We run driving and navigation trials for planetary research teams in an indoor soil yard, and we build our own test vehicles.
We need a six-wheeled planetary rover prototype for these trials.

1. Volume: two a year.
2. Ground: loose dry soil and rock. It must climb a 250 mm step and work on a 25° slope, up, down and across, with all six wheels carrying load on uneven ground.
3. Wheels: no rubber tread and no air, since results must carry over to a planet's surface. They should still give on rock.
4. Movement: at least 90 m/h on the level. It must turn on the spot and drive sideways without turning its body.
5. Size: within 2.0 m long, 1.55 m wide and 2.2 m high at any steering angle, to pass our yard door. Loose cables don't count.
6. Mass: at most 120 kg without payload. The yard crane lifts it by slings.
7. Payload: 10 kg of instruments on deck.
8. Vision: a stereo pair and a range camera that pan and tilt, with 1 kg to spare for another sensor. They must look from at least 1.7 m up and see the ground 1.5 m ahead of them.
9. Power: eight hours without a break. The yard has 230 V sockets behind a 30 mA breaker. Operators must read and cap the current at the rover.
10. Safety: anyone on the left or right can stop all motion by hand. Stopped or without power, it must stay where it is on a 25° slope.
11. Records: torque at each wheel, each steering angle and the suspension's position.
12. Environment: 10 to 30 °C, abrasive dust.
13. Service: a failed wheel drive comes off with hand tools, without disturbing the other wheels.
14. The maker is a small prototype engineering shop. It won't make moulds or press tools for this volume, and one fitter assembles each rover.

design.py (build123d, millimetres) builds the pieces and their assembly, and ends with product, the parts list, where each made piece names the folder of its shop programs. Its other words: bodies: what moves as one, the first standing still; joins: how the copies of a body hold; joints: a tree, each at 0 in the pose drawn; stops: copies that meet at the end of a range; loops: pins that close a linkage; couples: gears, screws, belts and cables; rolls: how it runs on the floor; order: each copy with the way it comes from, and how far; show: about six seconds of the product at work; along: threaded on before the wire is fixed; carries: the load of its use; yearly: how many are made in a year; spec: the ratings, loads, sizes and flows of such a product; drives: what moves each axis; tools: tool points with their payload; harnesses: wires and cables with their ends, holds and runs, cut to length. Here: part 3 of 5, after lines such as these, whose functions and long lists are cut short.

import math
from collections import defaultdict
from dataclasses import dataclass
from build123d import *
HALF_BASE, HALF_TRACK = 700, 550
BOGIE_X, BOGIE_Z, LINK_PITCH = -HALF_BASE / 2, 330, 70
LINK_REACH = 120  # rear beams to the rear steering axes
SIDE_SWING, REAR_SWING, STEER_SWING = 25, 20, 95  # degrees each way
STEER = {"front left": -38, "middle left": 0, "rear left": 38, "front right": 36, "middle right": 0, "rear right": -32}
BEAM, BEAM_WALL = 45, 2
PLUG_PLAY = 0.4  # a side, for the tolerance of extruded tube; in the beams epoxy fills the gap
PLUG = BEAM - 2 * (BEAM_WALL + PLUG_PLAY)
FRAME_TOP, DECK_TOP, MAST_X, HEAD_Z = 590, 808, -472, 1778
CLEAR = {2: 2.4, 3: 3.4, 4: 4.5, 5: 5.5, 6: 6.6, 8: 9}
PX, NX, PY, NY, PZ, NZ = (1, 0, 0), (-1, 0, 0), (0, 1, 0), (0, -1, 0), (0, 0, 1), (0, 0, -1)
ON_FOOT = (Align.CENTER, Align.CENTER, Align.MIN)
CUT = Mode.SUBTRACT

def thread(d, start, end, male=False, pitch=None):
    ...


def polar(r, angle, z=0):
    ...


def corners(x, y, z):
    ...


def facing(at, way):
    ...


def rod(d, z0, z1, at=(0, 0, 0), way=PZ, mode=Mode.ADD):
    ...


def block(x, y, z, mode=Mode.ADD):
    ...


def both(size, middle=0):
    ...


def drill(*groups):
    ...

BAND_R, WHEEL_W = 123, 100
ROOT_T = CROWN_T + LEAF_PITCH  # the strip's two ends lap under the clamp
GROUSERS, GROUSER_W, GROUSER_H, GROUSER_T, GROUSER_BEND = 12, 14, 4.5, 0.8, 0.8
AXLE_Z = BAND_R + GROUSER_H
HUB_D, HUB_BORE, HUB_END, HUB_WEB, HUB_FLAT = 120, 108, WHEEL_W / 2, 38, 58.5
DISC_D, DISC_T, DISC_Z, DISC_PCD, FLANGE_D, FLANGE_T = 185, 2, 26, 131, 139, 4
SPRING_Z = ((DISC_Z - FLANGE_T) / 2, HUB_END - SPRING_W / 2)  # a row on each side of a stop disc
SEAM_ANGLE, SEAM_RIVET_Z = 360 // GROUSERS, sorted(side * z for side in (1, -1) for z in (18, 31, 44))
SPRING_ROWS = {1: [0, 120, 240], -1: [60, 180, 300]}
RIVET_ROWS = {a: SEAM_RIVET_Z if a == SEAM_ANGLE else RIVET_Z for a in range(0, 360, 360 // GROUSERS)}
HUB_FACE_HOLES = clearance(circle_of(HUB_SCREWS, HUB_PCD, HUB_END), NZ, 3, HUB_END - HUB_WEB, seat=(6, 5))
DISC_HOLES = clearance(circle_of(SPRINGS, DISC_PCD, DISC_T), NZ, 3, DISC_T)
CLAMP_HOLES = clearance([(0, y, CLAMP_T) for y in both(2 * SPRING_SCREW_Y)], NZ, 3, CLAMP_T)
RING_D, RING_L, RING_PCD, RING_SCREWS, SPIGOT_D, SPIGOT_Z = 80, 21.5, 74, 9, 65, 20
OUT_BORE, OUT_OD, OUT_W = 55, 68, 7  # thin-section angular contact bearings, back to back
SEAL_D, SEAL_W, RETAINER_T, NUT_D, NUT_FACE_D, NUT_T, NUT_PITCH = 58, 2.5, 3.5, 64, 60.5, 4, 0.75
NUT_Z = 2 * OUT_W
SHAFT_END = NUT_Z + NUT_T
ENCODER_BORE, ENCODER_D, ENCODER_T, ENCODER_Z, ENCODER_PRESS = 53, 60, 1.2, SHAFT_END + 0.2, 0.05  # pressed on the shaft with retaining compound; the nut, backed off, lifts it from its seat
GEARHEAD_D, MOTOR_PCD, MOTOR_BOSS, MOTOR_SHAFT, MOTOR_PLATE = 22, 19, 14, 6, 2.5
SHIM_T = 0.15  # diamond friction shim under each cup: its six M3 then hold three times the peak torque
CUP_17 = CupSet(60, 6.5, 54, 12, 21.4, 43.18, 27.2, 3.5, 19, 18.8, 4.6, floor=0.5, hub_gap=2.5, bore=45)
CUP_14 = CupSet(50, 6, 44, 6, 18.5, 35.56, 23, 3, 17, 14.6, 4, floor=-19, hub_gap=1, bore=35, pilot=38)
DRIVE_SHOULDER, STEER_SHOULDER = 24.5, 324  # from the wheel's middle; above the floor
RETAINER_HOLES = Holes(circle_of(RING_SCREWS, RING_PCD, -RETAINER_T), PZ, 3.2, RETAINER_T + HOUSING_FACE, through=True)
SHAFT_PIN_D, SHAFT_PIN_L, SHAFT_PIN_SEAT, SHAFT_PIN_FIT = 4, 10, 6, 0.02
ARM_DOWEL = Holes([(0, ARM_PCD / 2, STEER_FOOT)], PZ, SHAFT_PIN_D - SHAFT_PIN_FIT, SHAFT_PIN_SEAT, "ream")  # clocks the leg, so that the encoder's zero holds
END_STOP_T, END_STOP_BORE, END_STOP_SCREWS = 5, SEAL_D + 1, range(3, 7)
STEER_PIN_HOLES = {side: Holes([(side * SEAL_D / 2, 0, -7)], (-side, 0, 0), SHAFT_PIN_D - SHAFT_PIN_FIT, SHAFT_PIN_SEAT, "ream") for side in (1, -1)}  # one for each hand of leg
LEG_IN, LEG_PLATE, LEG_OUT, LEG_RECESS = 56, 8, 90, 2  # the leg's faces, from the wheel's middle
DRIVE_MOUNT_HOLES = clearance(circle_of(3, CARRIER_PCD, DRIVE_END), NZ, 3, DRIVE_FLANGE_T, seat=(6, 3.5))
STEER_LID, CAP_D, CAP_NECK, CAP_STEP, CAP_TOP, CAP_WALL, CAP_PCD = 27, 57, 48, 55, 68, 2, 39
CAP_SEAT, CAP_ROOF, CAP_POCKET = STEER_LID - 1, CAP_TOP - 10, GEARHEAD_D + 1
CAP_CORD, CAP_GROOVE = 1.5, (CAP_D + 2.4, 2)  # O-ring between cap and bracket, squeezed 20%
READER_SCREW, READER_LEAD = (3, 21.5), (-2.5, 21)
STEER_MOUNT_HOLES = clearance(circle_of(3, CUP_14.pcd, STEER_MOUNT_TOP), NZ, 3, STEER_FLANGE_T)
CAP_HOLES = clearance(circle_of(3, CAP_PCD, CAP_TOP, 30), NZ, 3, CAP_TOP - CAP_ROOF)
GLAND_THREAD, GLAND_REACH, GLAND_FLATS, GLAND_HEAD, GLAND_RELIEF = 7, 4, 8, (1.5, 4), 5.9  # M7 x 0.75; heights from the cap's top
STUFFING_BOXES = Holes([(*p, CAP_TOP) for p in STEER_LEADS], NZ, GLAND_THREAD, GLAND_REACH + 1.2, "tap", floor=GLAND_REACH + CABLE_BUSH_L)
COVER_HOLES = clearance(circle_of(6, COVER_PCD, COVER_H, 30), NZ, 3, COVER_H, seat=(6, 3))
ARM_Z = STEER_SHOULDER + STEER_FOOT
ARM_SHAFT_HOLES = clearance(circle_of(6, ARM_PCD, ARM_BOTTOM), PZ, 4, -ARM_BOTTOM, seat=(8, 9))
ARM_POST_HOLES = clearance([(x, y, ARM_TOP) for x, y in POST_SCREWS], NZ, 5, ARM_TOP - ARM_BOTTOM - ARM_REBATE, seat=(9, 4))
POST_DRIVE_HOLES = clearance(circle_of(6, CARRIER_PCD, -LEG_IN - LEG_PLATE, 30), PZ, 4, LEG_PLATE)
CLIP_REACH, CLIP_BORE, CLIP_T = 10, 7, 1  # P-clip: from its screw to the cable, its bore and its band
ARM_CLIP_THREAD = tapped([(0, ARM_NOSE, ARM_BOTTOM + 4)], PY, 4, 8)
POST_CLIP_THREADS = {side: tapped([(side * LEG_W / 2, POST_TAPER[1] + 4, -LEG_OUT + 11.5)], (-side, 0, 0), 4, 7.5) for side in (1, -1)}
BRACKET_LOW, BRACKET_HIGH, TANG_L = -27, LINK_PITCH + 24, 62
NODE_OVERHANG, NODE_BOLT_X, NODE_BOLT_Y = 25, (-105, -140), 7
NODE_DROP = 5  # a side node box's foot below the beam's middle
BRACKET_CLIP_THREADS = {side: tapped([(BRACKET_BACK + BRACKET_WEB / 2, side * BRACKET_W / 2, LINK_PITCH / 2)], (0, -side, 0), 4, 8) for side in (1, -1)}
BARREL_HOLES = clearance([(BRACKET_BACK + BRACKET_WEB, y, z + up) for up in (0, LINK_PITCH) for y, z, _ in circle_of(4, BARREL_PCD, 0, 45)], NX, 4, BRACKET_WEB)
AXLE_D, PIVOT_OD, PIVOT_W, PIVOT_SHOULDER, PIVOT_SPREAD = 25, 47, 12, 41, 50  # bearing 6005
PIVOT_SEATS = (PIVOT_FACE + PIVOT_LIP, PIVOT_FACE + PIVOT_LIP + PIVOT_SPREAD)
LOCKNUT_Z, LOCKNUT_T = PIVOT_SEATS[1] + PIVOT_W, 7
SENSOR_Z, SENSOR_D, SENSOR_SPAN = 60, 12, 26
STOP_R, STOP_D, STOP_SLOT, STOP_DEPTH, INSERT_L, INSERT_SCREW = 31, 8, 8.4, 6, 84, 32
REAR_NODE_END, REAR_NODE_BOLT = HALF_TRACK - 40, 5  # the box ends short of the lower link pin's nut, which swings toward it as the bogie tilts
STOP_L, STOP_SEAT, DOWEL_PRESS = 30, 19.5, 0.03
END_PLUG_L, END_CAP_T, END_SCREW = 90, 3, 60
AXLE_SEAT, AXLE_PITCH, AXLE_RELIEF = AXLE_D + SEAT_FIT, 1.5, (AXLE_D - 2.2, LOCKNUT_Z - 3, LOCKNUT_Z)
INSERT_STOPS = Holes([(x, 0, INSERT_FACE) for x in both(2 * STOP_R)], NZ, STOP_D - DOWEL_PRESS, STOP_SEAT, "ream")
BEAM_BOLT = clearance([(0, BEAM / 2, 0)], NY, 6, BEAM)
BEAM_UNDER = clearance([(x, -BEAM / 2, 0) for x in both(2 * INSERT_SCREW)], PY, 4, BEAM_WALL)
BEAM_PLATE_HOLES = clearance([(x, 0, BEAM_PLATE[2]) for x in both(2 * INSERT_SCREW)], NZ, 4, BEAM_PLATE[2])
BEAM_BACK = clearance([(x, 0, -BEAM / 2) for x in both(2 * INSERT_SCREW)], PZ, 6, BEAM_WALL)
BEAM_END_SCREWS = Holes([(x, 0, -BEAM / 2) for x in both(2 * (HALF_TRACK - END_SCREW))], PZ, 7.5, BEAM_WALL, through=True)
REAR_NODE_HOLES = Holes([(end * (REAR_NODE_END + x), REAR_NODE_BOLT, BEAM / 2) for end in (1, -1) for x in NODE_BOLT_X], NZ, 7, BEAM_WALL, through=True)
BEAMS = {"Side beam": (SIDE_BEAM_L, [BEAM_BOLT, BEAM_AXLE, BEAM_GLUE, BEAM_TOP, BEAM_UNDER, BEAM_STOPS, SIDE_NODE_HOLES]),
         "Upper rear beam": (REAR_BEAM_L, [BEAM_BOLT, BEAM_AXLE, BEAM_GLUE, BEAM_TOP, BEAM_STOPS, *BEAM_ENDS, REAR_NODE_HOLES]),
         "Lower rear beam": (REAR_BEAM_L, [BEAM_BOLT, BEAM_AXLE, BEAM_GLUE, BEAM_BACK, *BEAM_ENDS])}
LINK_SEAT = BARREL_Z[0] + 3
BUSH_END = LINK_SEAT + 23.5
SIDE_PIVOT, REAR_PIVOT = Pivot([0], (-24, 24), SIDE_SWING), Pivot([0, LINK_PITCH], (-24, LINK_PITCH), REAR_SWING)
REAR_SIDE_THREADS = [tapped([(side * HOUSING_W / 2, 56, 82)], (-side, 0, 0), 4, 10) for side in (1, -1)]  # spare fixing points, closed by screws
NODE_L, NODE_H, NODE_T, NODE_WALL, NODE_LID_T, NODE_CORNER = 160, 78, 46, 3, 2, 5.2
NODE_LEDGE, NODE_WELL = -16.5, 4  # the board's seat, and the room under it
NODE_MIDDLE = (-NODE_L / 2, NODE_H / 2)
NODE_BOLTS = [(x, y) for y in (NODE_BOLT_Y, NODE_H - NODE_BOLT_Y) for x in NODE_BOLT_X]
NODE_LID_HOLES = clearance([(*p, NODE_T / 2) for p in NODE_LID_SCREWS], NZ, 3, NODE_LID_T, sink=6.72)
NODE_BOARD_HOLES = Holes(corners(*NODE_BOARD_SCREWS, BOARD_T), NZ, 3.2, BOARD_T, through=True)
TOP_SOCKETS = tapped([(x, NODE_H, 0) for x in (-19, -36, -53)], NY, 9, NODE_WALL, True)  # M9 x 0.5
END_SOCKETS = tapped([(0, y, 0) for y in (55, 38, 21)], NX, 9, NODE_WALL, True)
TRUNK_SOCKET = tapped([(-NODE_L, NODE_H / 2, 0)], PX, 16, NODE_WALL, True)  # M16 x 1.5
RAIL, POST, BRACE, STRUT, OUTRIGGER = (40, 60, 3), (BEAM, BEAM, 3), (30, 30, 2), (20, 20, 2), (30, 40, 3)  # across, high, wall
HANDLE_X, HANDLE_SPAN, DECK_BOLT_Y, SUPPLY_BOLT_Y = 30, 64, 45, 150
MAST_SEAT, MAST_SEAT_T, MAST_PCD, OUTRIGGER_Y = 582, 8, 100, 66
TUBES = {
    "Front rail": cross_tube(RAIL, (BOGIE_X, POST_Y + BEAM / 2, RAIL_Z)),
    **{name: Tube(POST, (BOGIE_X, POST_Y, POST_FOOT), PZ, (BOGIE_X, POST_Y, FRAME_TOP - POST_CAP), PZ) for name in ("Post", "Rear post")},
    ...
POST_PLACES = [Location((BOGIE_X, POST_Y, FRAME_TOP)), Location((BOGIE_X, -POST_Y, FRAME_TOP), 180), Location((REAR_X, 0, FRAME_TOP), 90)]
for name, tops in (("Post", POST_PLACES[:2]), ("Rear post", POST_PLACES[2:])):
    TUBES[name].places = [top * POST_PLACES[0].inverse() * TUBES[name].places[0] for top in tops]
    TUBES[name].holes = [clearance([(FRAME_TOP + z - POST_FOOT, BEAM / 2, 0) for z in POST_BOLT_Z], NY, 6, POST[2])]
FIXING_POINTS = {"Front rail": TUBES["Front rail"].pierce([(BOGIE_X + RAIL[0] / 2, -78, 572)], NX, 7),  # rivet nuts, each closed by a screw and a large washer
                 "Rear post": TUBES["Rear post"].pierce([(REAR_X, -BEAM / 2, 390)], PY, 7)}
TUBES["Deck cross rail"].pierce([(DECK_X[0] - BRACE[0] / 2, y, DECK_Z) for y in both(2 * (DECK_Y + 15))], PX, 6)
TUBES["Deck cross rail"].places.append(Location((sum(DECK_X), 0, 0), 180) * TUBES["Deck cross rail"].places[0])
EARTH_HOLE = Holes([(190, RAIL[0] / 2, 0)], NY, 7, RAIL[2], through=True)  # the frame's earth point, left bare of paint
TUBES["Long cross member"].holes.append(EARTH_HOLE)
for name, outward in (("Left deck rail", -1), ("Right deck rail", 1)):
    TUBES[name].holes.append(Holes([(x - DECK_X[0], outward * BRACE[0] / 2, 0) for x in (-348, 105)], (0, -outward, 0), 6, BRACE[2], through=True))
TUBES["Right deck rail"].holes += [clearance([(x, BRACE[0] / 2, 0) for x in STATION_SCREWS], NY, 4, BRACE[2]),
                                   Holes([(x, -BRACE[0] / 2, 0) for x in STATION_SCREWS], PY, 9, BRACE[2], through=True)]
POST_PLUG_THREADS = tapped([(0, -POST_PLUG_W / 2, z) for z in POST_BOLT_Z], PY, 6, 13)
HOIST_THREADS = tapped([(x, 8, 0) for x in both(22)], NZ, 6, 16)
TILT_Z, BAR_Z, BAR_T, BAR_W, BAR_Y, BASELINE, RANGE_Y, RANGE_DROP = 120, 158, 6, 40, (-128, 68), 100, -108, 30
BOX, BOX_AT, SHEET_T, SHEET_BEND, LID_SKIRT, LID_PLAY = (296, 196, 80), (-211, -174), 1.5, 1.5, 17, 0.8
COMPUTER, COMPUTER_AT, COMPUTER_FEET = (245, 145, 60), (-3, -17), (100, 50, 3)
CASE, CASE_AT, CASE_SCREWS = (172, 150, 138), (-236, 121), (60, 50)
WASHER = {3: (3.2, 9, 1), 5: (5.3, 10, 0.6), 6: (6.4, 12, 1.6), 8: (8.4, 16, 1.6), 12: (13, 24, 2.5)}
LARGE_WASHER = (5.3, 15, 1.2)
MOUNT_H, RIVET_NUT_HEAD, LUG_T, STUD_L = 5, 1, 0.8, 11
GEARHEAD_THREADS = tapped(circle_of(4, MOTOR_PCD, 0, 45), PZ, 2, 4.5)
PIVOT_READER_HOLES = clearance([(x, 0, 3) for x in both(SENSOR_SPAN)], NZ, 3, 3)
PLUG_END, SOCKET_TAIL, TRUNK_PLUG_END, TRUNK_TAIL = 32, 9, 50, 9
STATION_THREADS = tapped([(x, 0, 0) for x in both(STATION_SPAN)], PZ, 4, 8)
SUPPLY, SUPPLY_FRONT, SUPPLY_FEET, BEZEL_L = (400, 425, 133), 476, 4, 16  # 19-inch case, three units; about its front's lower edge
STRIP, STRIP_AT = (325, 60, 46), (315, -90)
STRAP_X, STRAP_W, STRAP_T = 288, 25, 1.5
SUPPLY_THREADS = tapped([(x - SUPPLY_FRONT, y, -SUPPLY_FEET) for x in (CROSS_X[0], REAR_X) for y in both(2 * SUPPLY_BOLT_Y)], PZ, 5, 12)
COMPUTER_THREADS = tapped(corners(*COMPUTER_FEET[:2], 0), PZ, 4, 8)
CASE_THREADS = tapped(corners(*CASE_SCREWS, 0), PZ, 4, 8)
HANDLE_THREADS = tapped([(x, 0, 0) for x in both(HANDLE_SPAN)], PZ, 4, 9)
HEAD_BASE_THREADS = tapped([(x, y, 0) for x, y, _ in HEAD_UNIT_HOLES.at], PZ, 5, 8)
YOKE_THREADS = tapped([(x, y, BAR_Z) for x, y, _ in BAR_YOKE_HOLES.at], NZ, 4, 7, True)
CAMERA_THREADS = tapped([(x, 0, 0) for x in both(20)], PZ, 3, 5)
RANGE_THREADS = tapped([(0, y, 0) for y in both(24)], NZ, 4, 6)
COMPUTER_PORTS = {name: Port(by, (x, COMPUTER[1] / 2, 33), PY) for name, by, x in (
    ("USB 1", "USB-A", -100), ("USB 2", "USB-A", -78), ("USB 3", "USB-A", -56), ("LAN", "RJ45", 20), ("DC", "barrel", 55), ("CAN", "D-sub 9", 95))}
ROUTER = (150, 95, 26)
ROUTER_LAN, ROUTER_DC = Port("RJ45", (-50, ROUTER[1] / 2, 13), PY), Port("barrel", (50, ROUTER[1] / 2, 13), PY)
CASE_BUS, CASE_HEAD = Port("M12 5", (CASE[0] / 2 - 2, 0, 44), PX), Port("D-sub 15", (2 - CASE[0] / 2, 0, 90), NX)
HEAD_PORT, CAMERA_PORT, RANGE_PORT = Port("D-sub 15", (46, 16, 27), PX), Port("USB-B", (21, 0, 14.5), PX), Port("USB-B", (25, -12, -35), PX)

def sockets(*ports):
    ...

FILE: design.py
def make_strap():
    half, top = SUPPLY[1] / 2, SUPPLY[2] + STRIP[2]
    loop = [(-half, 0), (half, 0), (half, SUPPLY[2]), (STRIP_AT[1] + STRIP[1] / 2, top), (STRIP_AT[1] - STRIP[1] / 2, top), (-half, SUPPLY[2])]
    with BuildPart() as strap:
        with BuildSketch(Plane.YZ):
            Polygon(*loop, align=None)
            offset(amount=STRAP_T)
            Polygon(*loop, align=None, mode=CUT)
        extrude(amount=STRAP_W / 2, both=True)
    return strap.part


def make_computer_case():
    length, width, height = COMPUTER
    with BuildPart() as case:
        block(both(length), both(width), (COMPUTER_FEET[2], COMPUTER_FEET[2] + height))
        fillet(case.edges().filter_by(Axis.Y), 2)
        block(both(length - 10), (-width / 2, 12 - width / 2), (COMPUTER_FEET[2] + 4, COMPUTER_FEET[2] + height - 4), CUT)
        block((length / 2, length / 2 + 0.4), (-36, 36), both(42, COMPUTER_FEET[2] + height / 2))  # rating plate
        for foot in COMPUTER_THREADS.at:
            rod(14, 0, COMPUTER_FEET[2], at=foot)
        drill(COMPUTER_THREADS)
        sockets(*COMPUTER_PORTS.values())
    return case.part


def make_computer_heat_sink():
    with BuildPart() as sink:
        with BuildSketch():
            Rectangle(COMPUTER[0] - 10, 4, align=(Align.CENTER, Align.MAX))
            with GridLocations(9.2, 0, 26, 1):
                Rectangle(4, 12, align=(Align.CENTER, Align.MAX))
        extrude(amount=COMPUTER[2] - 8)
    return sink.part


def make_router():
    with BuildPart() as router:
        Box(*ROUTER, align=ON_FOOT)
        fillet(router.edges().filter_by(Axis.Z), 5)
        block(both(134), (-48, -46), (6, 20), CUT)
        with Locations((ROUTER[0] / 2, 0, ROUTER[2] / 2)):  # vents
            with GridLocations(0, 7, 1, 10):
                Box(4, 3, 12, mode=CUT)
        sockets(ROUTER_LAN, ROUTER_DC)
    return router.part


def make_instrument_case():
    with BuildPart() as case:
        Box(CASE[0] - 4, CASE[1] - 4, CASE[2], align=ON_FOOT)
        with Locations(*corners(CASE[0] / 2 - 7, CASE[1] / 2 - 7, 0)):
            Box(14, 14, CASE[2], align=ON_FOOT, mode=CUT)
        block((0, CASE[0] / 2 - 1.5), (-56, -10), (62, 70))  # rating plate
        drill(CASE_THREADS)
        sockets(CASE_BUS, CASE_HEAD)
    return case.part


def bow(span, height, d, bend):
    with BuildLine(Plane.XZ, mode=Mode.PRIVATE) as path:
        FilletPolyline((-span / 2, 0), (-span / 2, height), (span / 2, height), (span / 2, 0), radius=bend)
    with BuildSketch(mode=Mode.PRIVATE) as wire:
        with Locations((-span / 2, 0)):
            Circle(d / 2)
    sweep(wire.sketch, path.wire())


def make_handle():
    with BuildPart() as handle:
        bow(HANDLE_SPAN, 31, 8, 10)
        drill(HANDLE_THREADS)
    return handle.part


def make_lid_pull():
    """A plate under the lid's screw, with a wire loop that hangs below the skirt."""
    with BuildPart() as pull:
        bow(38, 13, 3, 4)
        block(both(44), (-1.5, 0.5), (-4, 4))
        rod(CLEAR[3], -2, 2, way=PY, mode=CUT)
    return pull.part


def make_head_base():
    with BuildPart() as base:
        block(both(76), both(76), (0, 12))
        block((-30, 36), (-36, 30), (12, 80))
        fillet(base.edges().filter_by(Axis.Z), 5)
        block((-38, 6), (-38, 4), (12, 56), CUT)
        block((20, 46), (-6, 38), (12, 42))
        with BuildSketch(Plane.XY.offset(68)):  # the gearbox's cover
            with Locations((3, -3)):
                RectangleRounded(71, 71, 7)
        extrude(amount=12)
        for y in (-29, -9):  # ribs
            block((36, 38), both(4, y), (12, 68))
        for y in (4, 20):  # screw heads
            rod(6, 36, 38.5, at=(0, y, 55), way=PX)
        block((36, 36.6), (-25, -13), (18, 52))  # rating plate
        for y in (-26, 22):  # screw heads of the foot
            rod(5, 38, 39.5, at=(0, y, 6), way=PX)
        drill(HEAD_BASE_THREADS)
        sockets(HEAD_PORT)
    return base.part


def make_head_turret():
    with BuildPart() as turret:
        rod(60, 80.1, 88)
        block(both(44), both(52), (88, TILT_Z))
        rod(44, -26, 26, at=(0, 0, TILT_Z), way=PY)
        block((22, 34), both(40), (88, 128))
        rod(16, -34, 34, at=(0, 0, TILT_Z), way=PY)
    return turret.part


def make_head_yoke():
    with BuildPart() as yoke:
        block(both(BAR_W), both(63), (TILT_Z, BAR_Z))
        rod(BAR_W, -31.5, 31.5, at=(0, 0, TILT_Z), way=PY)
        block(both(BAR_W), both(52.2), (0, BAR_Z - 7), CUT)
        rod(16.06, -34, 34, at=(0, 0, TILT_Z), way=PY, mode=CUT)
        drill(YOKE_THREADS)
    return yoke.part


def make_camera():
    with BuildPart() as camera:
        block(both(42), both(29), (0, 29))
        chamfer(camera.edges().filter_by(Axis.X), 1.5)
        for d, z0, z1, mode in ((22, 21, 26, Mode.ADD), (28, 26, 50, Mode.ADD), (23, 47, 50, CUT)):
            rod(d, z0, z1, at=(0, 0, 14.5), way=NX, mode=mode)
        drill(CAMERA_THREADS)
        sockets(CAMERA_PORT)
    return camera.part


def make_range_camera():
    with BuildPart() as camera:
        block(both(50), both(50), (-50, 0))
        fillet(camera.edges().filter_by(Axis.X), 5)
        rod(30, 25, 40, at=(0, 0, -25), way=NX)
        rod(24, 38, 40, at=(0, 0, -25), way=NX, mode=CUT)
        drill(RANGE_THREADS)
        sockets(RANGE_PORT)
    return camera.part


# ---------------------------------------------------------------- list of pieces
PIECES = {}
AL, AL_HARD, AL_SHEET, AL_TUBE = "aluminium 6061-T6", "aluminium 7075-T6", "aluminium 5052-H32", "aluminium 6061-T6"
BRIGHT, PAINT = "aluminium", "#d2d0c8 paint"


def made(material, finish, *names):
    for name in names:
        PIECES[name] = {"folder": name.lower().replace(" ", "_"), "material": material, "finish": finish}


def bought(sold_as, *parts, **more):
    """One unit as sold; each of its parts is (name, material, finish, grams), with its threads after that."""
    for name, material, finish, grams, *threads in parts:
        PIECES[name] = {"bought": sold_as, "material": material, "finish": finish, "grams": grams, **more, **({"threads": threads} if threads else {})}


made(AL, BRIGHT, "Hub", "Stop disc", "Seal retainer", "Drive carrier", "Drive motor mount", "Steering motor mount", "Steering cap", "Drive cover", "Beam insert",
     "Beam end plug", "Pivot spacer", "Pivot ring", "Node box", "Node lid", "Post plug", "Beam plate", "Mast plug", "Head plate", "Deck plate")
made(AL_HARD, BRIGHT, "Leg arm", "Leg post", "Side bracket", "Rear bracket", "Side pivot housing", "Rear pivot housing", "Link barrel", "Steering stop")
made(AL, "#17171a anodised", "Bearing housing", "Steering carrier", "Camera bar")
made(AL_TUBE, "dark grey anodised aluminium", "Mast tube")
made(AL, "black paint", "Mast foot", "Mast socket", "Mast gusset")
made(AL_TUBE, PAINT, *TUBES, *BEAMS, "Side pivot pad", "Rear pivot pad", "Mast seat")
made(AL_SHEET, "#dcdcd4 paint", "Control box", "Control box lid")
made("stainless spring steel 301", "stainless steel", "Tread band", "Wheel spring")
made("stainless steel 304", "stainless steel", "Grouser", "Seam grouser", "Spring clamp", "Bearing shim")
made("stainless steel 303", "stainless steel", "Drive shaft", "Steering shaft", "Bearing nut", "Drive cup washer", "Steering cup washer", "Pivot axle")
made("alloy steel 42CrMo4", "blackened steel", "Link pin")
made("phosphor bronze", "bronze", "Link bush", "Link washer")
made("brass C360", "nickel", "Gland screw")
made("FR4", "green", "Node board", "Power board")
for name in ("Tread band", "Wheel spring"):
    PIECES[name]["flexible"] = True
for name in ("Drive shaft", "Steering shaft", "Bearing nut"):
    PIECES[name]["threads"] = [thread(OUT_BORE, (0, 0, NUT_Z), (0, 0, SHAFT_END), name != "Bearing nut", NUT_PITCH)]
PIECES["Node box"]["threads"] = TRUNK_SOCKET.threads()
PIECES["Steering cap"]["threads"] = STUFFING_BOXES.threads()
PIECES["Gland screw"]["threads"] = [thread(GLAND_THREAD, (0, 0, 0), (0, 0, -GLAND_REACH), True)]

for unit, cup, size, torque, grams, watts, ratio, motor_grams in (("Drive", CUP_17, 17, 24, (75, 30, 45), 9, 26, 120), ("Steering", CUP_14, 14, 7.8, (45, 18, 27), 4.5, 35, 105)):
    bought(f"strain wave reducer, cup component set {size}, 100 to 1, {torque} N m, Oldham coupling with bore 6",
           (f"{unit} circular spline", "cast iron", "grey steel", grams[0]), (f"{unit} flexspline", "alloy steel", "bright steel", grams[1]),
           (f"{unit} wave generator", "bearing steel", "bright steel", grams[2], thread(3, (0, -MOTOR_SHAFT / 2, cup.set_screw), (0, -cup.hub / 2, cup.set_screw))))
    bought(f"coreless DC gear motor 22 mm, 24 V {watts} W, {ratio} to 1, with shouldered and tapped shaft, encoder, 10 k NTC thermistor in its can, and leads",
           (f"{unit} motor", "steel", "black paint", motor_grams, *GEARHEAD_THREADS.threads()), (f"{unit} motor shaft", "steel C45", "steel", 5, *cup.shaft_thread.threads()))
    bought(f"diamond friction shim {cup.boss} x {SHIM_T}, six holes on {cup.boss_pcd}", (f"{unit} friction shim", "spring steel", "nickel", 0.4))
bought("thin section bearing 55 x 68 x 7, angular contact, for mounting in pairs",
       ("Output bearing inner ring", "bearing steel", "ground steel", 22), ("Output bearing outer ring", "bearing steel", "ground steel", 30))
bought("rubber-cased shaft seal with PTFE lip, 58 x 65 x 2.5", ("Lip seal", "rubber NBR", "black rubber", 3))
bought("absolute magnetic ring encoder 60 mm, 5 V, analogue output, with lead",
       ("Steering encoder ring", "steel", "black plastic", 4), ("Steering encoder reader", "PBT", "black plastic", 3))
bought("absolute magnetic ring encoder 38 mm, 24 V (9 to 36), CAN, with lead",
       ("Pivot encoder ring", "steel", "black plastic", 20), ("Pivot encoder reader", "aluminium", "aluminium", 22))
bought("shaft locknut KM5, M25 x 1.5, self-locking", ("Shaft locknut", "steel", "steel", 25, thread(AXLE_D, (0, 0, 0), (0, 0, LOCKNUT_T), pitch=AXLE_PITCH)))
bought(f"hardened dowel pin ISO 8734, {STOP_D} m6 x {STOP_L}", ("Stop pin", "bearing steel", "ground steel", 12))
bought(f"hardened dowel pin ISO 8734, {SHAFT_PIN_D} m6 x {SHAFT_PIN_L}", ("Shaft pin", "bearing steel", "ground steel", 1))
bought("blind-rivet earth stud M5 x 10, for a 7 mm hole", ("Earth stud", "steel", "zinc steel", 4, thread(5, (0, 0, RIVET_NUT_HEAD), (0, 0, STUD_L), True)))
bought("serrated lock washer DIN 6798 A, 5.3 x 10 x 0.6", ("Earth lock washer", "spring steel", "zinc steel", 0.3))
bought("heavy washer DIN 7349, 3.2 x 9 x 1", ("End washer", "steel", "zinc steel", 0.4))
bought("large washer ISO 7093, 5.3 x 15 x 1.2", ("Large washer", "steel", "zinc steel", 1.5))
bought("two-part structural epoxy resin, non-sag, from a cartridge", ("Plug epoxy", "epoxy resin", "#c8c8c0 plastic", 6))
bought("split rubber slot grommet, 14 x 8.5 as squeezed, for a 7 mm bundle", ("Cover grommet", "rubber NBR", "black rubber", 0.6))
bought("flat-headed steel rivet nut M5, 7 x 11 as set", ("Rivet nut", "steel", "zinc steel", 2, thread(5, (0, 0, 1), (0, 0, -10))))
bought("aluminium spacer 5.3 x 14 x 24", ("Long spacer", "aluminium", BRIGHT, 9))
bought("aluminium spacer 5.3 x 14 x 3", ("Short spacer", "aluminium", BRIGHT, 1))
bought("aluminium spacer 4.3 x 12 x 30", ("Camera spacer", "aluminium", BRIGHT, 8))
bought("nylon P-clip 7 mm, 10 wide, M4", ("Cable clip", "PA6", "white plastic", 1))
bought("self-adhesive cable tie mount 19 x 19", ("Tie mount", "PA6", "black plastic", 1))
bought("silicone tube 3 x 6, 60 Shore A, cut 5 long", ("Cable bush", "silicone", "black rubber", 0.1))
bought("cable gland M12 x 1.5, for 5 to 7.5 mm", ("Wide gland", "PA6", "grey plastic", 4, thread(12, (0, 0, 0), (0, 0, -8), True, 1.5)))
bought("cable gland M12 x 1.5, for 3 to 5 mm", ("Narrow gland", "PA6", "grey plastic", 4, thread(12, (0, 0, 0), (0, 0, -8), True, 1.5)))
bought("hex lock nut M12x1.5, 15 across flats, 2.8 high", ("Gland nut", "brass", "nickel", 2, thread(12, (0, 0, 0), (0, 0, 2.8), pitch=1.5)))
bought("push-pull panel socket, size 0, M9 x 0.5, keyed, 5 A", ("Push-pull socket", "brass", "nickel", 4, thread(9, (0, 0, 0), (0, 0, -7), True)))
bought("push-pull cable plug, size 0, keyed, 5 A", ("Push-pull plug", "brass", "nickel", 9))
bought("circular connector M12 A, 5 pins, panel, M16 x 1.5, 60 V, 4 A",
       ("Trunk socket", "brass", "black paint", 16, thread(16, (0, 0, 0), (0, 0, -TRUNK_TAIL), True), thread(12, (0, 0, 4), (0, 0, 13), True, 1)))
bought("circular cable plug M12 A, 5 pins, 60 V, 4 A", ("Trunk plug", "PA6", "black plastic", 25, thread(12, (0, 0, 4), (0, 0, 14), pitch=1)))
bought("compact mushroom emergency stop for a 22 mm hole, one break contact, 24 V 3 A",
       ("Stop button", "PA6", "red plastic", 50, thread(22, (0, 0, 0), (0, 0, -13), True, 1.5)), ("Stop button nut", "PA6", "grey plastic", 4, thread(22, (0, 0, 0), (0, 0, 5), pitch=1.5)))
bought("emergency stop station 68 x 68, 40 mm head, one break contact, 24 V 3 A, with cable gland",
       ("Stop station", "PC", "yellow plastic", 130, *STATION_THREADS.threads()), ("Station button", "PA6", "red plastic", 40))
bought("panel push button 12 mm, 1 NO, 24 V 2 A", ("Reset button", "PA6", "black plastic", 6, thread(12, (0, 0, 0), (0, 0, -12), True, 1.5)))
bought("laboratory power supply, 19-inch 3U, 230 V to 24 V 20 A, fused and earthed",
       ("Supply case", "steel", "#b9b7ab paint", 13800, *SUPPLY_THREADS.threads()), ("Supply display", "acrylic", "#3a0a10 plastic", 20), ("Supply knob", "ABS", "#8f8d84 plastic", 15),
       ("Supply rocker", "PA6", "black plastic", 8), ("Supply carrying strap", "PVC", "#77746c plastic", 40), ("Supply terminal guard", "PC", "#2a2422 plastic", 120))
bought("mains strip, four earthed outlets, 230 V, with 10 A breaker and cord", ("Mains strip", "PC-ABS V0", "white plastic", 450))
bought("earthed mains plug CEE 7/7", ("Mains plug", "PVC", "white plastic", 40))
bought("plug-in power adapter 230 V to 12 V 1 A", ("Router adapter", "PC", "white plastic", 110))
bought("desktop power adapter 230 V to 19 V 65 W", ("Computer adapter", "PC", "black plastic", 330))
bought("webbing strap 25 mm with hook-and-loop closure", ("Strap", "webbing", "black fabric", 45), flexible=True)
bought("fanless computer 19 V 35 W, with CAN, Ethernet and USB",
       ("Computer case", "aluminium", "black paint", 2100, *COMPUTER_THREADS.threads()), ("Computer heat sink", "aluminium", BRIGHT, 250))
bought("wireless router and Ethernet switch 12 V 6 W", ("Router", "ABS", "#b8b8b4 plastic", 260))

bought("instrument case with inertial unit and pan-tilt controller, 24 V (9 to 36) 20 W, with separate motor supply, CAN",
       ("Instrument case", "aluminium", "#98957c paint", 2400, *CASE_THREADS.threads()), ("Instrument case corner", "aluminium", "#55626c paint", 60))
bought("bow handle 8 x 64, M4", ("Handle", "steel", "chrome", 45, *HANDLE_THREADS.threads()))
bought("wire lid pull 38 mm on a plate", ("Lid pull", "stainless steel", "stainless steel", 8))
bought("pan-tilt unit with stepper motors, 50 to 1 worm gearboxes and home switches, 24 V, 3 N m",
       ("Head base", "aluminium", "#1560a8 paint", 550, *HEAD_BASE_THREADS.threads()), ("Pan motor", "steel", "grey steel", 250),
       ("Head turret", "aluminium", "#1560a8 paint", 480), ("Head yoke", "aluminium", "#1560a8 paint", 90, *YOKE_THREADS.threads()))
bought("USB machine-vision camera 29 mm with lens, 5 V 2.5 W", ("Camera", "aluminium", "black paint", 120, *CAMERA_THREADS.threads()))
bought("USB time-of-flight range camera, 5 V 4 W", ("Range camera", "aluminium", "black paint", 240, *RANGE_THREADS.threads()))
for name, sold_as in {"Short rivet": "RIVET 2.5x1.5", "Seam rivet": "RIVET 2.5x2.25", "Long rivet": "RIVET 2.5x3.4", "Cap O-ring": f"ORING {CAP_D}x{CAP_CORD}",
                      "Dowel": "ISO2338 6x16", "Clinch nut": "CLINCH M3", "Washer M8": "ISO7089 M8",
                      "Standoff": "STANDOFF M3x8", "Lock nut M4": "ISO10511 M4", "Lock nut M6": "ISO7040 M6", "Lock nut M12": "ISO7040 M12", "Washer M6": "ISO7089 M6",
                      "Lock nut M5": "ISO7040 M5", "Washer M12": "ISO7089 M12", "Pivot bearing inner ring": "BEARING 6005", "Pivot bearing outer ring": "BEARING 6005"}.items():
    PIECES[name] = {"bought": sold_as}
# Screws in tapped holes, set screws and bearing nuts are set in medium threadlocker; those of the gear sets are class 12.9.
SCREW_NAMES = {"ISO4762": "Cap screw", "ISO7380": "Button screw", "ISO10642": "Countersunk screw", "ISO4026": "Set screw"}

# ---------------------------------------------------------------- where each copy lies, what it moves with, and when it goes in
PLACES, BODIES = defaultdict(list), defaultdict(list, frame=[])
JOINS, JOINTS, STOPS, LOOPS, COUPLES, DRIVES = [], [], [], [], [], []
FITTED = {}  # copies that the wiring and the product refer to


def place_of(copy):
    name, _, number = copy.rpartition("-")
    return PLACES[name][int(number) - 1]


def spot(frame, *p):
    return [round(v, 3) for v in (frame * Pos(*p)).position]


def way(frame, v):
    return [round(c, 6) for c in (frame * Pos(*v)).position - frame.position]


class Bench:
    """A sub-assembly: its copies are placed in one frame and put together in turn."""

    def __init__(self, name, frame, body):
        self.name, self.frame, self.body, self.steps = name, frame, body, []

    def copy(self, name, at=Location(), body=None):
        PLACES[name].append(self.frame * at)
        BODIES[body or self.body].append(copy := f"{name}-{len(PLACES[name])}")
        return copy

    def step(self, copies, side=PZ, travel=60, **more):
        self.steps.append({"put": copies, **(more or ({"from": way(self.frame, side), "travel": travel} if self.steps else {}))})
        return copies

    def put(self, name, at=Location(), side=PZ, travel=60, body=None):
        return self.step([self.copy(name, at, body)], side, travel)[0]

    def each(self, name, places, travel=20, body=None, side=None):
        return self.step([self.copy(name, at, body) for at in places], side or way(places[0], PZ), travel)

    def screws(self, d, length, places, standard="ISO4762", body=None, on=Location(), sunk=0):
        PIECES[name := f"{SCREW_NAMES[standard]} M{d}x{length}"] = {"bought": f"{standard} M{d}x{length}", "finish": "blackened steel" if (d, length) == (3, 12) else "zinc steel"}
        return self.each(name, [on * at for at in places], length + sunk + 2, body)

    def sideways(self, *moves):
        """The last step has no straight way in: these are its moves from its place outward."""
        self.steps[-1] = {"put": self.steps[-1]["put"], "path": list(moves)}

    def bearing(self, name, at, inner, outer, side=PZ, travel=80):
        return self.step([self.copy(f"{name} inner ring", at, inner), self.copy(f"{name} outer ring", at, outer)], side, travel)

    def clip(self, at, toward, face, body=None, on=Location()):
        place = on * Location(Plane(origin=at, x_dir=toward, z_dir=face))
        copy, = self.each("Cable clip", [place], 12, body)
        self.screws(4, 8, [place * Pos(0, 0, 2 * CLIP_T)], "ISO7380", body)
        return copy

    def take(self, other, side=PZ, travel=60):
        self.steps.append({"group": other.name, "steps": other.steps})
        self.step([f"@{other.name}"], side, travel)


def join(how, first, *others):
    JOINS.extend([first, other, how] for other in others)


def hinge(name, on, moves, frame, axis=PZ, **more):
    JOINTS.append({"name": name, "type": "hinge", "on": on, "moves": moves, "at": spot(frame, 0, 0, 0), "axis": way(frame, axis), **more})


def gear_case(name, unit, cup, frame, fixed, output, turned_by=0):
    """The carrier with its circular spline, closed by the output cartridge while the cup is still round and slides into the teeth freely."""
    bearings = Bench(f"{name} bearings", frame, fixed)
    housing, _ = bearings.put("Bearing housing"), bearings.put("Bearing shim", Pos(0, 0, NUT_Z), NZ)
    inner, outer = zip(*[bearings.bearing("Output bearing", Pos(0, 0, z), output, fixed, NZ) for z in (OUT_W, 0)])
    join("press", housing, *outer)

    cartridge, out = Bench(f"{name} cartridge", frame, output), Rot(0, 0, turned_by)
    FITTED[name, "shaft"] = shaft = cartridge.put(f"{unit} shaft", out)
    cartridge.put(f"{unit} friction shim", out)
    FITTED[name, "flexspline"] = cartridge.put(f"{unit} flexspline", out)
    cartridge.put(f"{unit} cup washer", out)
    cartridge.screws(3, 10, cup.washer_holes.heads(), on=out)
    join("press", cartridge.put("Seal retainer", body=fixed), cartridge.put("Lip seal", body=fixed))
    cartridge.take(bearings)  # pressed on by the inner rings
    join("press", shaft, *inner)
    cartridge.put("Bearing nut")
    if unit == "Steering":
        join("press", shaft, cartridge.put("Steering encoder ring", Pos(0, 0, ENCODER_Z)))  # zeroed against the end stops

    bench = Bench(f"{name} unit", frame, fixed)
    bench.put(f"{unit} carrier")
    bench.put(f"{unit} circular spline", side=NZ)
    bench.screws(3, 12, cup.spline_holes.heads())
    bench.take(cartridge, NZ)
    return bench


def motor_into(case, name, unit, cup, output, axis, rating, **more):
    """The wave generator goes in last, on its motor, once the case is screwed shut and centred; the mount is turned as it is pushed home."""
    bench, rotor = Bench(f"{name} motor", case.frame, case.body), f"{name} rotor"
    bench.put(f"{unit} motor mount")
    motor = bench.step([bench.copy(f"{unit} motor", Pos(0, 0, cup.motor)), bench.copy(f"{unit} motor shaft", Pos(0, 0, cup.motor), rotor)], PZ, 80)
    bench.screws(2, 6, cup.motor_holes.heads())
    generator = bench.put(f"{unit} wave generator", side=NZ, body=rotor)
    bench.each("End washer", [facing((0, 0, cup.seat), NZ)], body=rotor)  # the end screw takes the thrust, the set screw on the flat the torque; both with threadlocker
    bench.screws(3, 6, [facing((0, 0, cup.seat - WASHER[3][2]), NZ)], body=rotor)
    bench.screws(3, 4, [facing((0, -MOTOR_SHAFT / 2 - 3.5, cup.set_screw), NY)], "ISO4026", rotor, sunk=cup.bore / 2)
    case.take(bench, PZ, 70)
    hinge(name, case.body, output, case.frame, axis, **more)
    hinge(rotor, case.body, rotor, case.frame, axis)
    COUPLES.append({"follows": rotor, "drive": name, "ratio": -100, "between": [generator, FITTED[name, "flexspline"]], "unit": True})
    DRIVES.append({"joint": name, "by": motor, **rating})
    FITTED[name, "motor"] = motor[0]


def ring_screws(bench, length, numbers, **words):
    """Those that also pass the steering stop are longer by its thickness."""
    for under in (0, END_STOP_T):
        bench.screws(3, length + under, [RETAINER_HOLES.heads(under)[k] for k in numbers if (k in END_STOP_SCREWS) == bool(under)], **words)


def steering_unit(leg, frame, carrier):
    name, ends = f"{leg} steering", [end - STEER[leg] for end in both(2 * STEER_SWING)]
    hand = -1 if way(frame, PY)[1] * frame.position.Y > 0 else 1  # the side of the bracket that is inboard
    turn = STEER[leg] + 90 - 90 * hand
    bench = gear_case(name, "Steering", CUP_14, frame, carrier, f"{leg} leg", turn)
    pin, dowel = [bench.each("Shaft pin", [Rot(0, 0, turn) * hole.heads(-SHAFT_PIN_SEAT)[0]], body=f"{leg} leg")[0] for hole in (STEER_PIN_HOLES[hand], ARM_DOWEL)]
    join("press", FITTED[name, "shaft"], pin, dowel)
    stop = bench.put("Steering stop", side=NZ)
    STOPS.extend({"joint": name, "at": end, "between": [pin, stop]} for end in ends)
    ring_screws(bench, 30, range(0, RING_SCREWS, 3))
    FITTED[leg, "reader"] = bench.put("Steering encoder reader")
    bench.screws(2, 10, [Pos(*READER_SCREW, CAP_SEAT - 0.2)])
    motor_into(bench, name, "Steering", CUP_14, f"{leg} leg", PZ, {"rated": 7.8, "peak": 20, "speed": 10}, range=ends)
    bench.screws(3, 12, STEER_MOUNT_HOLES.heads())
    FITTED[leg, "cap"], FITTED[leg, "carrier"] = bench.put("Steering cap"), carrier
    bench.screws(3, 40, CAP_HOLES.heads())
    FITTED[leg, "bushes"] = bench.each("Cable bush", STUFFING_BOXES.heads(-STUFFING_BOXES.floor))
    join("press", FITTED[leg, "cap"], *FITTED[leg, "bushes"])  # the bushes are drawn as squeezed
    FITTED[leg, "glands"] = bench.each("Gland screw", STUFFING_BOXES.heads())
    bench.put("Cap O-ring", Pos(0, 0, STEER_LID + CAP_CORD / 2))
    return bench


def wheel(leg, frame):
    bench = Bench(f"{leg} wheel", frame, f"{leg} wheel")
    bench.put("Hub")
    for side, row in SPRING_ROWS.items():
        for z in SPRING_Z:
            bench.each("Wheel spring", [Location((0, 0, side * z), a) for a in row], 60, side=(0, 0, side))
            clamps = [Rot(0, 0, a) * Location((HUB_FLAT + ROOT_T, 0, side * z), (0, 90, 0)) for a in row]
            bench.each("Spring clamp", clamps, 60, side=(0, 0, side))
            for clamp in clamps:
                bench.screws(3, 10, CLAMP_HOLES.heads(), "ISO7380", on=clamp, sunk=BAND_R - HUB_FLAT)
            if z < DISC_Z:
                disc = Rot(0, 0, SPRING_ROWS[-side][0]) * Rot(90 - 90 * side, 0, 0) * Pos(0, 0, DISC_Z)
                bench.put("Stop disc", disc, (0, 0, side))
                bench.screws(3, 6, DISC_HOLES.heads(), "ISO7380", on=disc)
    band = bench.put("Tread band", travel=110)
    FITTED[leg, "tread"] = [band]
    for a, rivets in RIVET_ROWS.items():
        at, seam = Rot(0, 0, a) * Location((BAND_R, 0, 0), (0, 90, 0)), a == SEAM_ANGLE
        FITTED[leg, "tread"].append(bench.put("Seam grouser" if seam else "Grouser", at, polar(1, a), 12))
        on_spring = [side * z for side, row in SPRING_ROWS.items() if a in row for z in SPRING_Z]
        bench.step([bench.copy("Seam rivet" if seam else "Long rivet" if z in on_spring else "Short rivet", at * Pos(-z, 0, GROUSER_T)) for z in rivets], polar(1, a), 12)
    return bench


def cable_side(leg):
    """The side of a leg, along its own x, that the drive cables go down: away from the node box's sockets on the side bogies, forward at the rear legs."""
    return 1 if leg in ("front left", "middle right", "rear right") else -1


def leg_on(bench, leg, mount, carrier):
    """Steering unit, arm, post, drive and wheel, under the bracket at mount."""
    left, side = leg.endswith("left"), cable_side(leg)
    steering = mount * Pos(0, 0, STEER_SHOULDER - BOGIE_Z)
    bench.take(steering_unit(leg, steering, carrier), NZ, 100)
    ring_screws(bench, 35, [k for k in range(RING_SCREWS) if k % 3], body=carrier, on=steering)

    foot = Location((mount.position.X, mount.position.Y, 0), STEER[leg] + (0 if left else 180))
    arm, axle = foot * Pos(0, 0, ARM_Z), foot * Location((0, 0, AXLE_Z), (90, 0, 0))
    inward = Rot(0, 0, 90 - 30 * side) * Rot(180, 0, 0)  # z away from the wheel, x along the motor's leads
    strut = Bench(f"{leg} leg", axle, f"{leg} leg")
    FITTED[leg, "post"] = strut.put("Leg post")
    strut.frame = arm
    FITTED[leg, "arm"] = strut.put("Leg arm")
    strut.screws(5, 16, ARM_POST_HOLES.heads())
    bench.take(strut, NZ, 40)
    bench.screws(4, 16, ARM_SHAFT_HOLES.heads(), body=strut.body, on=arm, sunk=ARM_SHAFT_HOLES.seat[1])  # before the drive comes to lie under them

    drive = gear_case(f"{leg} drive", "Drive", CUP_17, axle * inward * Pos(0, 0, -DRIVE_SHOULDER), strut.body, f"{leg} wheel")
    drive.screws(3, 30, RETAINER_HOLES.heads())
    motor_into(drive, f"{leg} drive", "Drive", CUP_17, f"{leg} wheel", NZ if left else PZ, {"rated": 15, "peak": 40, "speed": 13})
    drive.screws(3, 8, DRIVE_MOUNT_HOLES.heads())
    bench.take(drive, way(axle, PZ), 40)
    bench.screws(4, 20, POST_DRIVE_HOLES.heads(), body=strut.body, on=axle, sunk=LEG_OUT)
    cover = axle * inward * Pos(0, 0, LEG_IN + LEG_PLATE)
    join("glue", *bench.each("Cover grommet", [cover], body=strut.body), FITTED[leg, "post"])
    bench.each("Drive cover", [cover], body=strut.body)
    bench.screws(3, 16, COVER_HOLES.heads(), body=strut.body, on=cover, sunk=LEG_OUT)
    FITTED[leg, "post clip"] = bench.clip(POST_CLIP_THREADS[side].at[0], PZ, (side, 0, 0), strut.body, axle)
    FITTED[leg, "arm clip"] = bench.clip(ARM_CLIP_THREAD.at[0], PZ, NY, strut.body, arm)
    hub = axle * Rot(0, 0, 90 - 30 * side)
    bench.take(wheel(leg, hub), way(axle, PZ), 120)
    bench.screws(3, 12, HUB_FACE_HOLES.heads(), body=f"{leg} wheel", on=hub)

    mouths = [place_of(socket) for socket in FITTED[leg, "sockets"]]
    plugs = [plug for row in (mouths[:3], mouths[3:6]) for plug in bench.each("Push-pull plug", row, body=FITTED[leg, "bogie"])]
    for plug, socket in zip(plugs, FITTED[leg, "sockets"]):
        join("press", plug, socket)  # latched by the plug's own claws, which its sleeve frees
    FITTED[leg, "plugs"] = plugs + bench.each("Trunk plug", mouths[6:], body=FITTED[leg, "bogie"])


def node_box(bench, leg, end, x, y, gap, spacer, row):
    """A node box on the frame's side of a beam; end is the way along the beam that its three end sockets face."""
    at = Location((end * x, y, BEAM / 2 + gap + NODE_T / 2), (0, 90 - 90 * end, 0))
    box = Bench(f"{leg} node", bench.frame * at, bench.body)
    FITTED[leg, "box"], FITTED[leg, "bogie"] = box.put("Node box"), bench.body
    board = Pos(*NODE_MIDDLE, NODE_LEDGE)
    FITTED[leg, "board"] = box.put("Node board", board)
    box.screws(3, 6, NODE_BOARD_HOLES.heads(), on=board)
    FITTED[leg, "sockets"] = [*box.each("Push-pull socket", TOP_SOCKETS.heads()), *box.each("Push-pull socket", END_SOCKETS.heads()), *box.each("Trunk socket", TRUNK_SOCKET.heads())]
    box.put("Node lid")
    box.screws(3, 8, NODE_LID_HOLES.heads(), "ISO10642")
    bolts = [(end * (x + along), y + up) for along, up in row]
    bench.each(spacer[0], [Pos(*p, BEAM / 2 + gap - spacer[1]) for p in bolts])
    bench.take(box, PZ)
    bench.screws(5, 80 if gap > 10 else 60, [Pos(*p, BEAM / 2 + gap + NODE_T) for p in bolts])


def pivot_unit(name, frame, pivot, housing_name, beams):
    bench = Bench(f"{name} pivot", frame, "frame")
    housing = bench.put(housing_name)
    for y, body in zip(pivot.axles, beams):
        at = Pos(0, y, 0)
        spindle = Bench(f"{body} axle", frame * at, body)
        axle = spindle.put("Pivot axle")
        first = spindle.bearing("Pivot bearing", Pos(0, 0, PIVOT_SEATS[0]), body, "frame")
        spacer = spindle.put("Pivot spacer", travel=80)
        if y == pivot.axles[-1]:
            join("glue", spacer, spindle.put("Pivot encoder ring", Pos(0, 0, SENSOR_Z - 4)))
        second = spindle.bearing("Pivot bearing", Pos(0, 0, PIVOT_SEATS[1]), body, "frame")
        spindle.put("Shaft locknut", Pos(0, 0, LOCKNUT_Z))
        join("press", axle, first[0], second[0])
        bench.take(spindle, PZ, 130)
        bench.put("Pivot ring", at)
    join("press", housing, *bench.each("Dowel", pivot.dowels.heads(-10)))
    top = Location((0, pivot.span[1], SENSOR_Z), (-90, 0, 0))
    FITTED[name, "reader"] = bench.put("Pivot encoder reader", top, PY, 30)
    bench.screws(3, 8, PIVOT_READER_HOLES.heads(), on=top)
    ROVER.take(bench, way(frame, NZ), 40)
    ROVER.each("Washer M8", [frame * head for head in pivot.pad_holes.heads()])
    ROVER.screws(8, 25, pivot.pad_holes.heads(WASHER[8][2]), on=frame)
    FITTED[name, "housing"] = housing
    return housing


def beam_bench(name, piece, frame, housing=None, swing=0):
    """A beam with its insert; with a housing, also its stop pins."""
    bench = Bench(name, frame, name)
    FITTED[name, "beam"] = tube_copy = bench.put(piece)
    insert = bench.put("Beam insert", side=PX, travel=BEAMS[piece][0] / 2 + INSERT_L)
    join("glue", tube_copy, insert)
    if housing:
        pins = bench.each("Stop pin", INSERT_STOPS.heads(-STOP_SEAT), STOP_L)
        join("press", insert, *pins)
        plate = Location((0, BEAM / 2, 0), (-90, 0, 0))
        bench.put("Beam plate", plate, PY)
        bench.screws(4, 12, BEAM_PLATE_HOLES.heads(), on=plate)
        hinge(name, "frame", name, frame, range=[-swing, swing], holds_by="load")  # free: the ground under its two wheels sets it
        STOPS.extend({"joint": name, "at": end, "between": [pins[0], housing]} for end in (-swing, swing))
    else:
        bench.screws(6, 12, BEAM_BACK.heads(), "ISO7380")
        hinge(name, "frame", name, frame)
    return bench


def hang(bench, bolt_angle=0):
    bolt = bench.frame * Rot(0, 0, bolt_angle)
    ROVER.take(bench, way(bolt, NZ), 150)
    ROVER.each("Lock nut M6", [bolt * facing((0, -BEAM / 2, 0), NY)], 40, bench.body, way(bolt, NZ))
    ROVER.screws(6, 55, BEAM_BOLT.heads(), body=bench.body, on=bolt)


def pivot_frame(x, y, toward):
    return Location(Plane(origin=(x, y, BOGIE_Z), x_dir=Vector(PZ).cross(Vector(toward)), z_dir=toward))


PIVOT_FRAMES = {"left": pivot_frame(BOGIE_X, -HALF_TRACK, PY), "right": pivot_frame(BOGIE_X, HALF_TRACK, NY), "rear": pivot_frame(HALF_BASE - LINK_REACH, 0, NX)}


def side_bogie(side):
    frame, name = PIVOT_FRAMES[side], f"{side} bogie"
    bench = beam_bench(name, "Side beam", frame, pivot_unit(name, frame, SIDE_PIVOT, "Side pivot housing", [name]), SIDE_SWING)
    mounts = {}
    for end in (1, -1):
        at = Location(Plane(origin=(end * HALF_BASE / 2, 0, 0), x_dir=(end, 0, 0), z_dir=PY))
        leg = f"{'front' if (frame * at).position.X < BOGIE_X else 'middle'} {side}"
        join("glue", FITTED[name, "beam"], bench.put("Side bracket", at, (end, 0, 0), TANG_L + 10))
        node_box(bench, leg, end, HALF_BASE / 2 + NODE_OVERHANG, -NODE_DROP, 24, ("Long spacer", 24), NODE_BOLTS[:2])
        mounts[leg] = frame * at
    bench.screws(4, 12, BEAM_UNDER.heads())  # once the insert's epoxy is hard
    hang(bench)
    for leg, mount in mounts.items():
        leg_on(ROVER, leg, mount, name)


def rear_bogie():
    frame, bodies = PIVOT_FRAMES["rear"], ["rear lower beam", "rear bogie"]
    housing = pivot_unit("rear bogie", frame, REAR_PIVOT, "Rear pivot housing", bodies)
    for hole in REAR_SIDE_THREADS:
        ROVER.screws(4, 8, hole.heads(), "ISO7380", on=frame)
    lower = beam_bench(bodies[0], "Lower rear beam", frame)
    upper = beam_bench(bodies[1], "Upper rear beam", frame * Pos(0, LINK_PITCH, 0), housing, REAR_SWING)
    join("crimp", FITTED[upper.name, "beam"], *upper.each("Rivet nut", REAR_NODE_HOLES.heads()))
    plugs = [(bench, bench.put("Beam end plug", Location((end * HALF_TRACK, 0, 0), 90 - 90 * end), (end, 0, 0), END_PLUG_L + 10)) for end in (1, -1) for bench in (lower, upper)]  # dry
    for end, leg in ((1, "rear left"), (-1, "rear right")):
        node_box(upper, leg, end, REAR_NODE_END, REAR_NODE_BOLT + NODE_BOLT_Y - NODE_H, 4, ("Short spacer", 3), NODE_BOLTS[2:])
    hang(upper)
    hang(lower, 180)
    mounts = {"rear left": Pos(HALF_BASE, -HALF_TRACK, BOGIE_Z), "rear right": Pos(HALF_BASE, HALF_TRACK, BOGIE_Z)}
    for outboard, (leg, mount) in zip((-1, 1), mounts.items()):
        upright = Bench(f"{leg} bracket", mount, f"{leg} bracket")
        FITTED[leg, "bracket"] = upright.put("Rear bracket")
        links = [mount * Location((-LINK_REACH, 0, z), (0, 90, 0)) for z in REAR_PIVOT.axles]
        for link, body in zip(links, bodies):
            barrel = Bench(f"{leg} barrel on {body}", link, upright.body)
            shell = barrel.put("Link barrel")
            join("press", shell, barrel.put("Link bush"))  # greased
            barrel.put("Link pin", travel=110, body=body)
            barrel.put("Link washer", side=NZ, travel=80, body=body)
            upright.take(barrel, NX)
        upright.screws(4, 20, BARREL_HOLES.heads())
        FITTED[leg, "bracket clip"] = upright.clip(BRACKET_CLIP_THREADS[outboard].at[0], PZ, (0, outboard, 0))
        ROVER.take(upright, PX, 100)
        for link, body in zip(links, bodies):
            ROVER.each("Washer M12", [link * facing((0, 0, -PLUG / 2), NZ)], 25, body)
            ROVER.each("Lock nut M12", [link * facing((0, 0, -PLUG / 2 - WASHER[12][2]), NZ)], 25, body)
        hinge(f"{leg} link", upper.body, upright.body, links[1])
        LOOPS.append({"between": [upright.body, lower.body], "at": spot(links[0], 0, 0, (LINK_SEAT + BUSH_END) / 2), "axis": PX})
    for bench, plug in plugs:
        epoxy, = ROVER.step([ROVER.copy("Plug epoxy", place_of(plug), bench.body)], in_place="poured")
        join("glue", epoxy, FITTED[bench.name, "beam"], plug)
    for bench in (lower, upper):
        ROVER.each("Washer M6", [bench.frame * head for head in BEAM_END_SCREWS.heads()], body=bench.body)
        ROVER.screws(6, 16, BEAM_END_SCREWS.heads(WASHER[6][2]), body=bench.body, on=bench.frame)
    for leg, mount in mounts.items():
        leg_on(ROVER, leg, mount, f"{leg} bracket")

def frame_weldment():
    """TIG-welded in a jig, then painted."""
    t = {}
    sides = {"Front brace": NX, "Rear brace": PX, "Left side brace": NZ, "Right side brace": NZ, "Keel brace": NZ, "Outrigger": NX}
    for name, member in TUBES.items():
        t[name] = ROVER.each(name, member.places, 300, side=sides.get(name, PZ))
    t.update({name: t[f"Left {name.lower()}"] + t[f"Right {name.lower()}"] for name in ("Side brace", "Rear rail", "Deck rail")})
    front, posts, rear_post = t["Front rail"][0], t["Post"], t["Rear post"][0]
    seat = ROVER.put("Mast seat", Pos(MAST_X, 0, MAST_SEAT))
    for k, post in enumerate(posts):
        join("weld", post, front, t["Side rail"][k], t["Front brace"][k], t["Side brace"][k])
        join("weld", front, t["Front brace"][k], t["Outrigger"][k], t["Front strut"][k])
        join("weld", t["Side rail"][k], *t["Long cross member"], *t["Short cross member"], t["Side brace"][k], *[t[n][k] for n in ("Rear rail", "Corner strut", "Middle strut", "Rear strut")])
        join("weld", rear_post, t["Rear rail"][k], t["Rear brace"][k])
        join("weld", t["Rear rail"][k], t["Rear brace"][k])
        join("weld", t["Deck rail"][k], *t["Deck cross rail"], *[t[n][k] for n in ("Corner strut", "Middle strut", "Rear strut")])
        join("weld", t["Deck cross rail"][0], t["Front strut"][k])
        join("weld", seat, t["Outrigger"][k])
    join("weld", t["Keel brace"][0], rear_post, *t["Short cross member"])
    for post, (side, frame) in zip([*posts, rear_post], PIVOT_FRAMES.items()):
        join("weld", post, ROVER.put("Rear pivot pad" if side == "rear" else "Side pivot pad", frame, way(frame, NZ)))
    earth = place_of(t["Long cross member"][0]) * EARTH_HOLE.heads()[0]
    FITTED["earth"], = ROVER.each("Earth stud", [earth])
    join("crimp", *t["Long cross member"], FITTED["earth"])
    for name, hole in FIXING_POINTS.items():
        mouth = place_of(t[name][0]) * hole.heads()[0]
        join("crimp", *t[name], *ROVER.each("Rivet nut", [mouth]))
        ROVER.each("Large washer", [mouth * Pos(0, 0, RIVET_NUT_HEAD)])
        ROVER.screws(5, 12, [mouth * Pos(0, 0, RIVET_NUT_HEAD + LARGE_WASHER[2])])
    for top in POST_PLACES:
        plug = top * Pos(0, -PLUG_PLAY, 0)
        ROVER.put("Post plug", plug, PZ, 100)
        for heads in (POST_PLUG_THREADS.heads(POST[2]), HOIST_THREADS.heads())[:1 if top is POST_PLACES[-1] else 2]:
            ROVER.each("Washer M6", [plug * head for head in heads])
            ROVER.screws(6, 16, [head * Pos(0, 0, WASHER[6][2]) for head in heads], on=plug)


def panel_parts(bench, names, holes, nut="Gland nut", on=Location()):
    copies = bench.step([bench.copy(name, on * head) for name, head in zip(names, holes.heads())], tuple(-Vector(holes.along)), 50)
    bench.each(nut, [on * head * Location((0, 0, -SHEET_T), (180, 0, 0)) for head in holes.heads()], 45)
    return copies
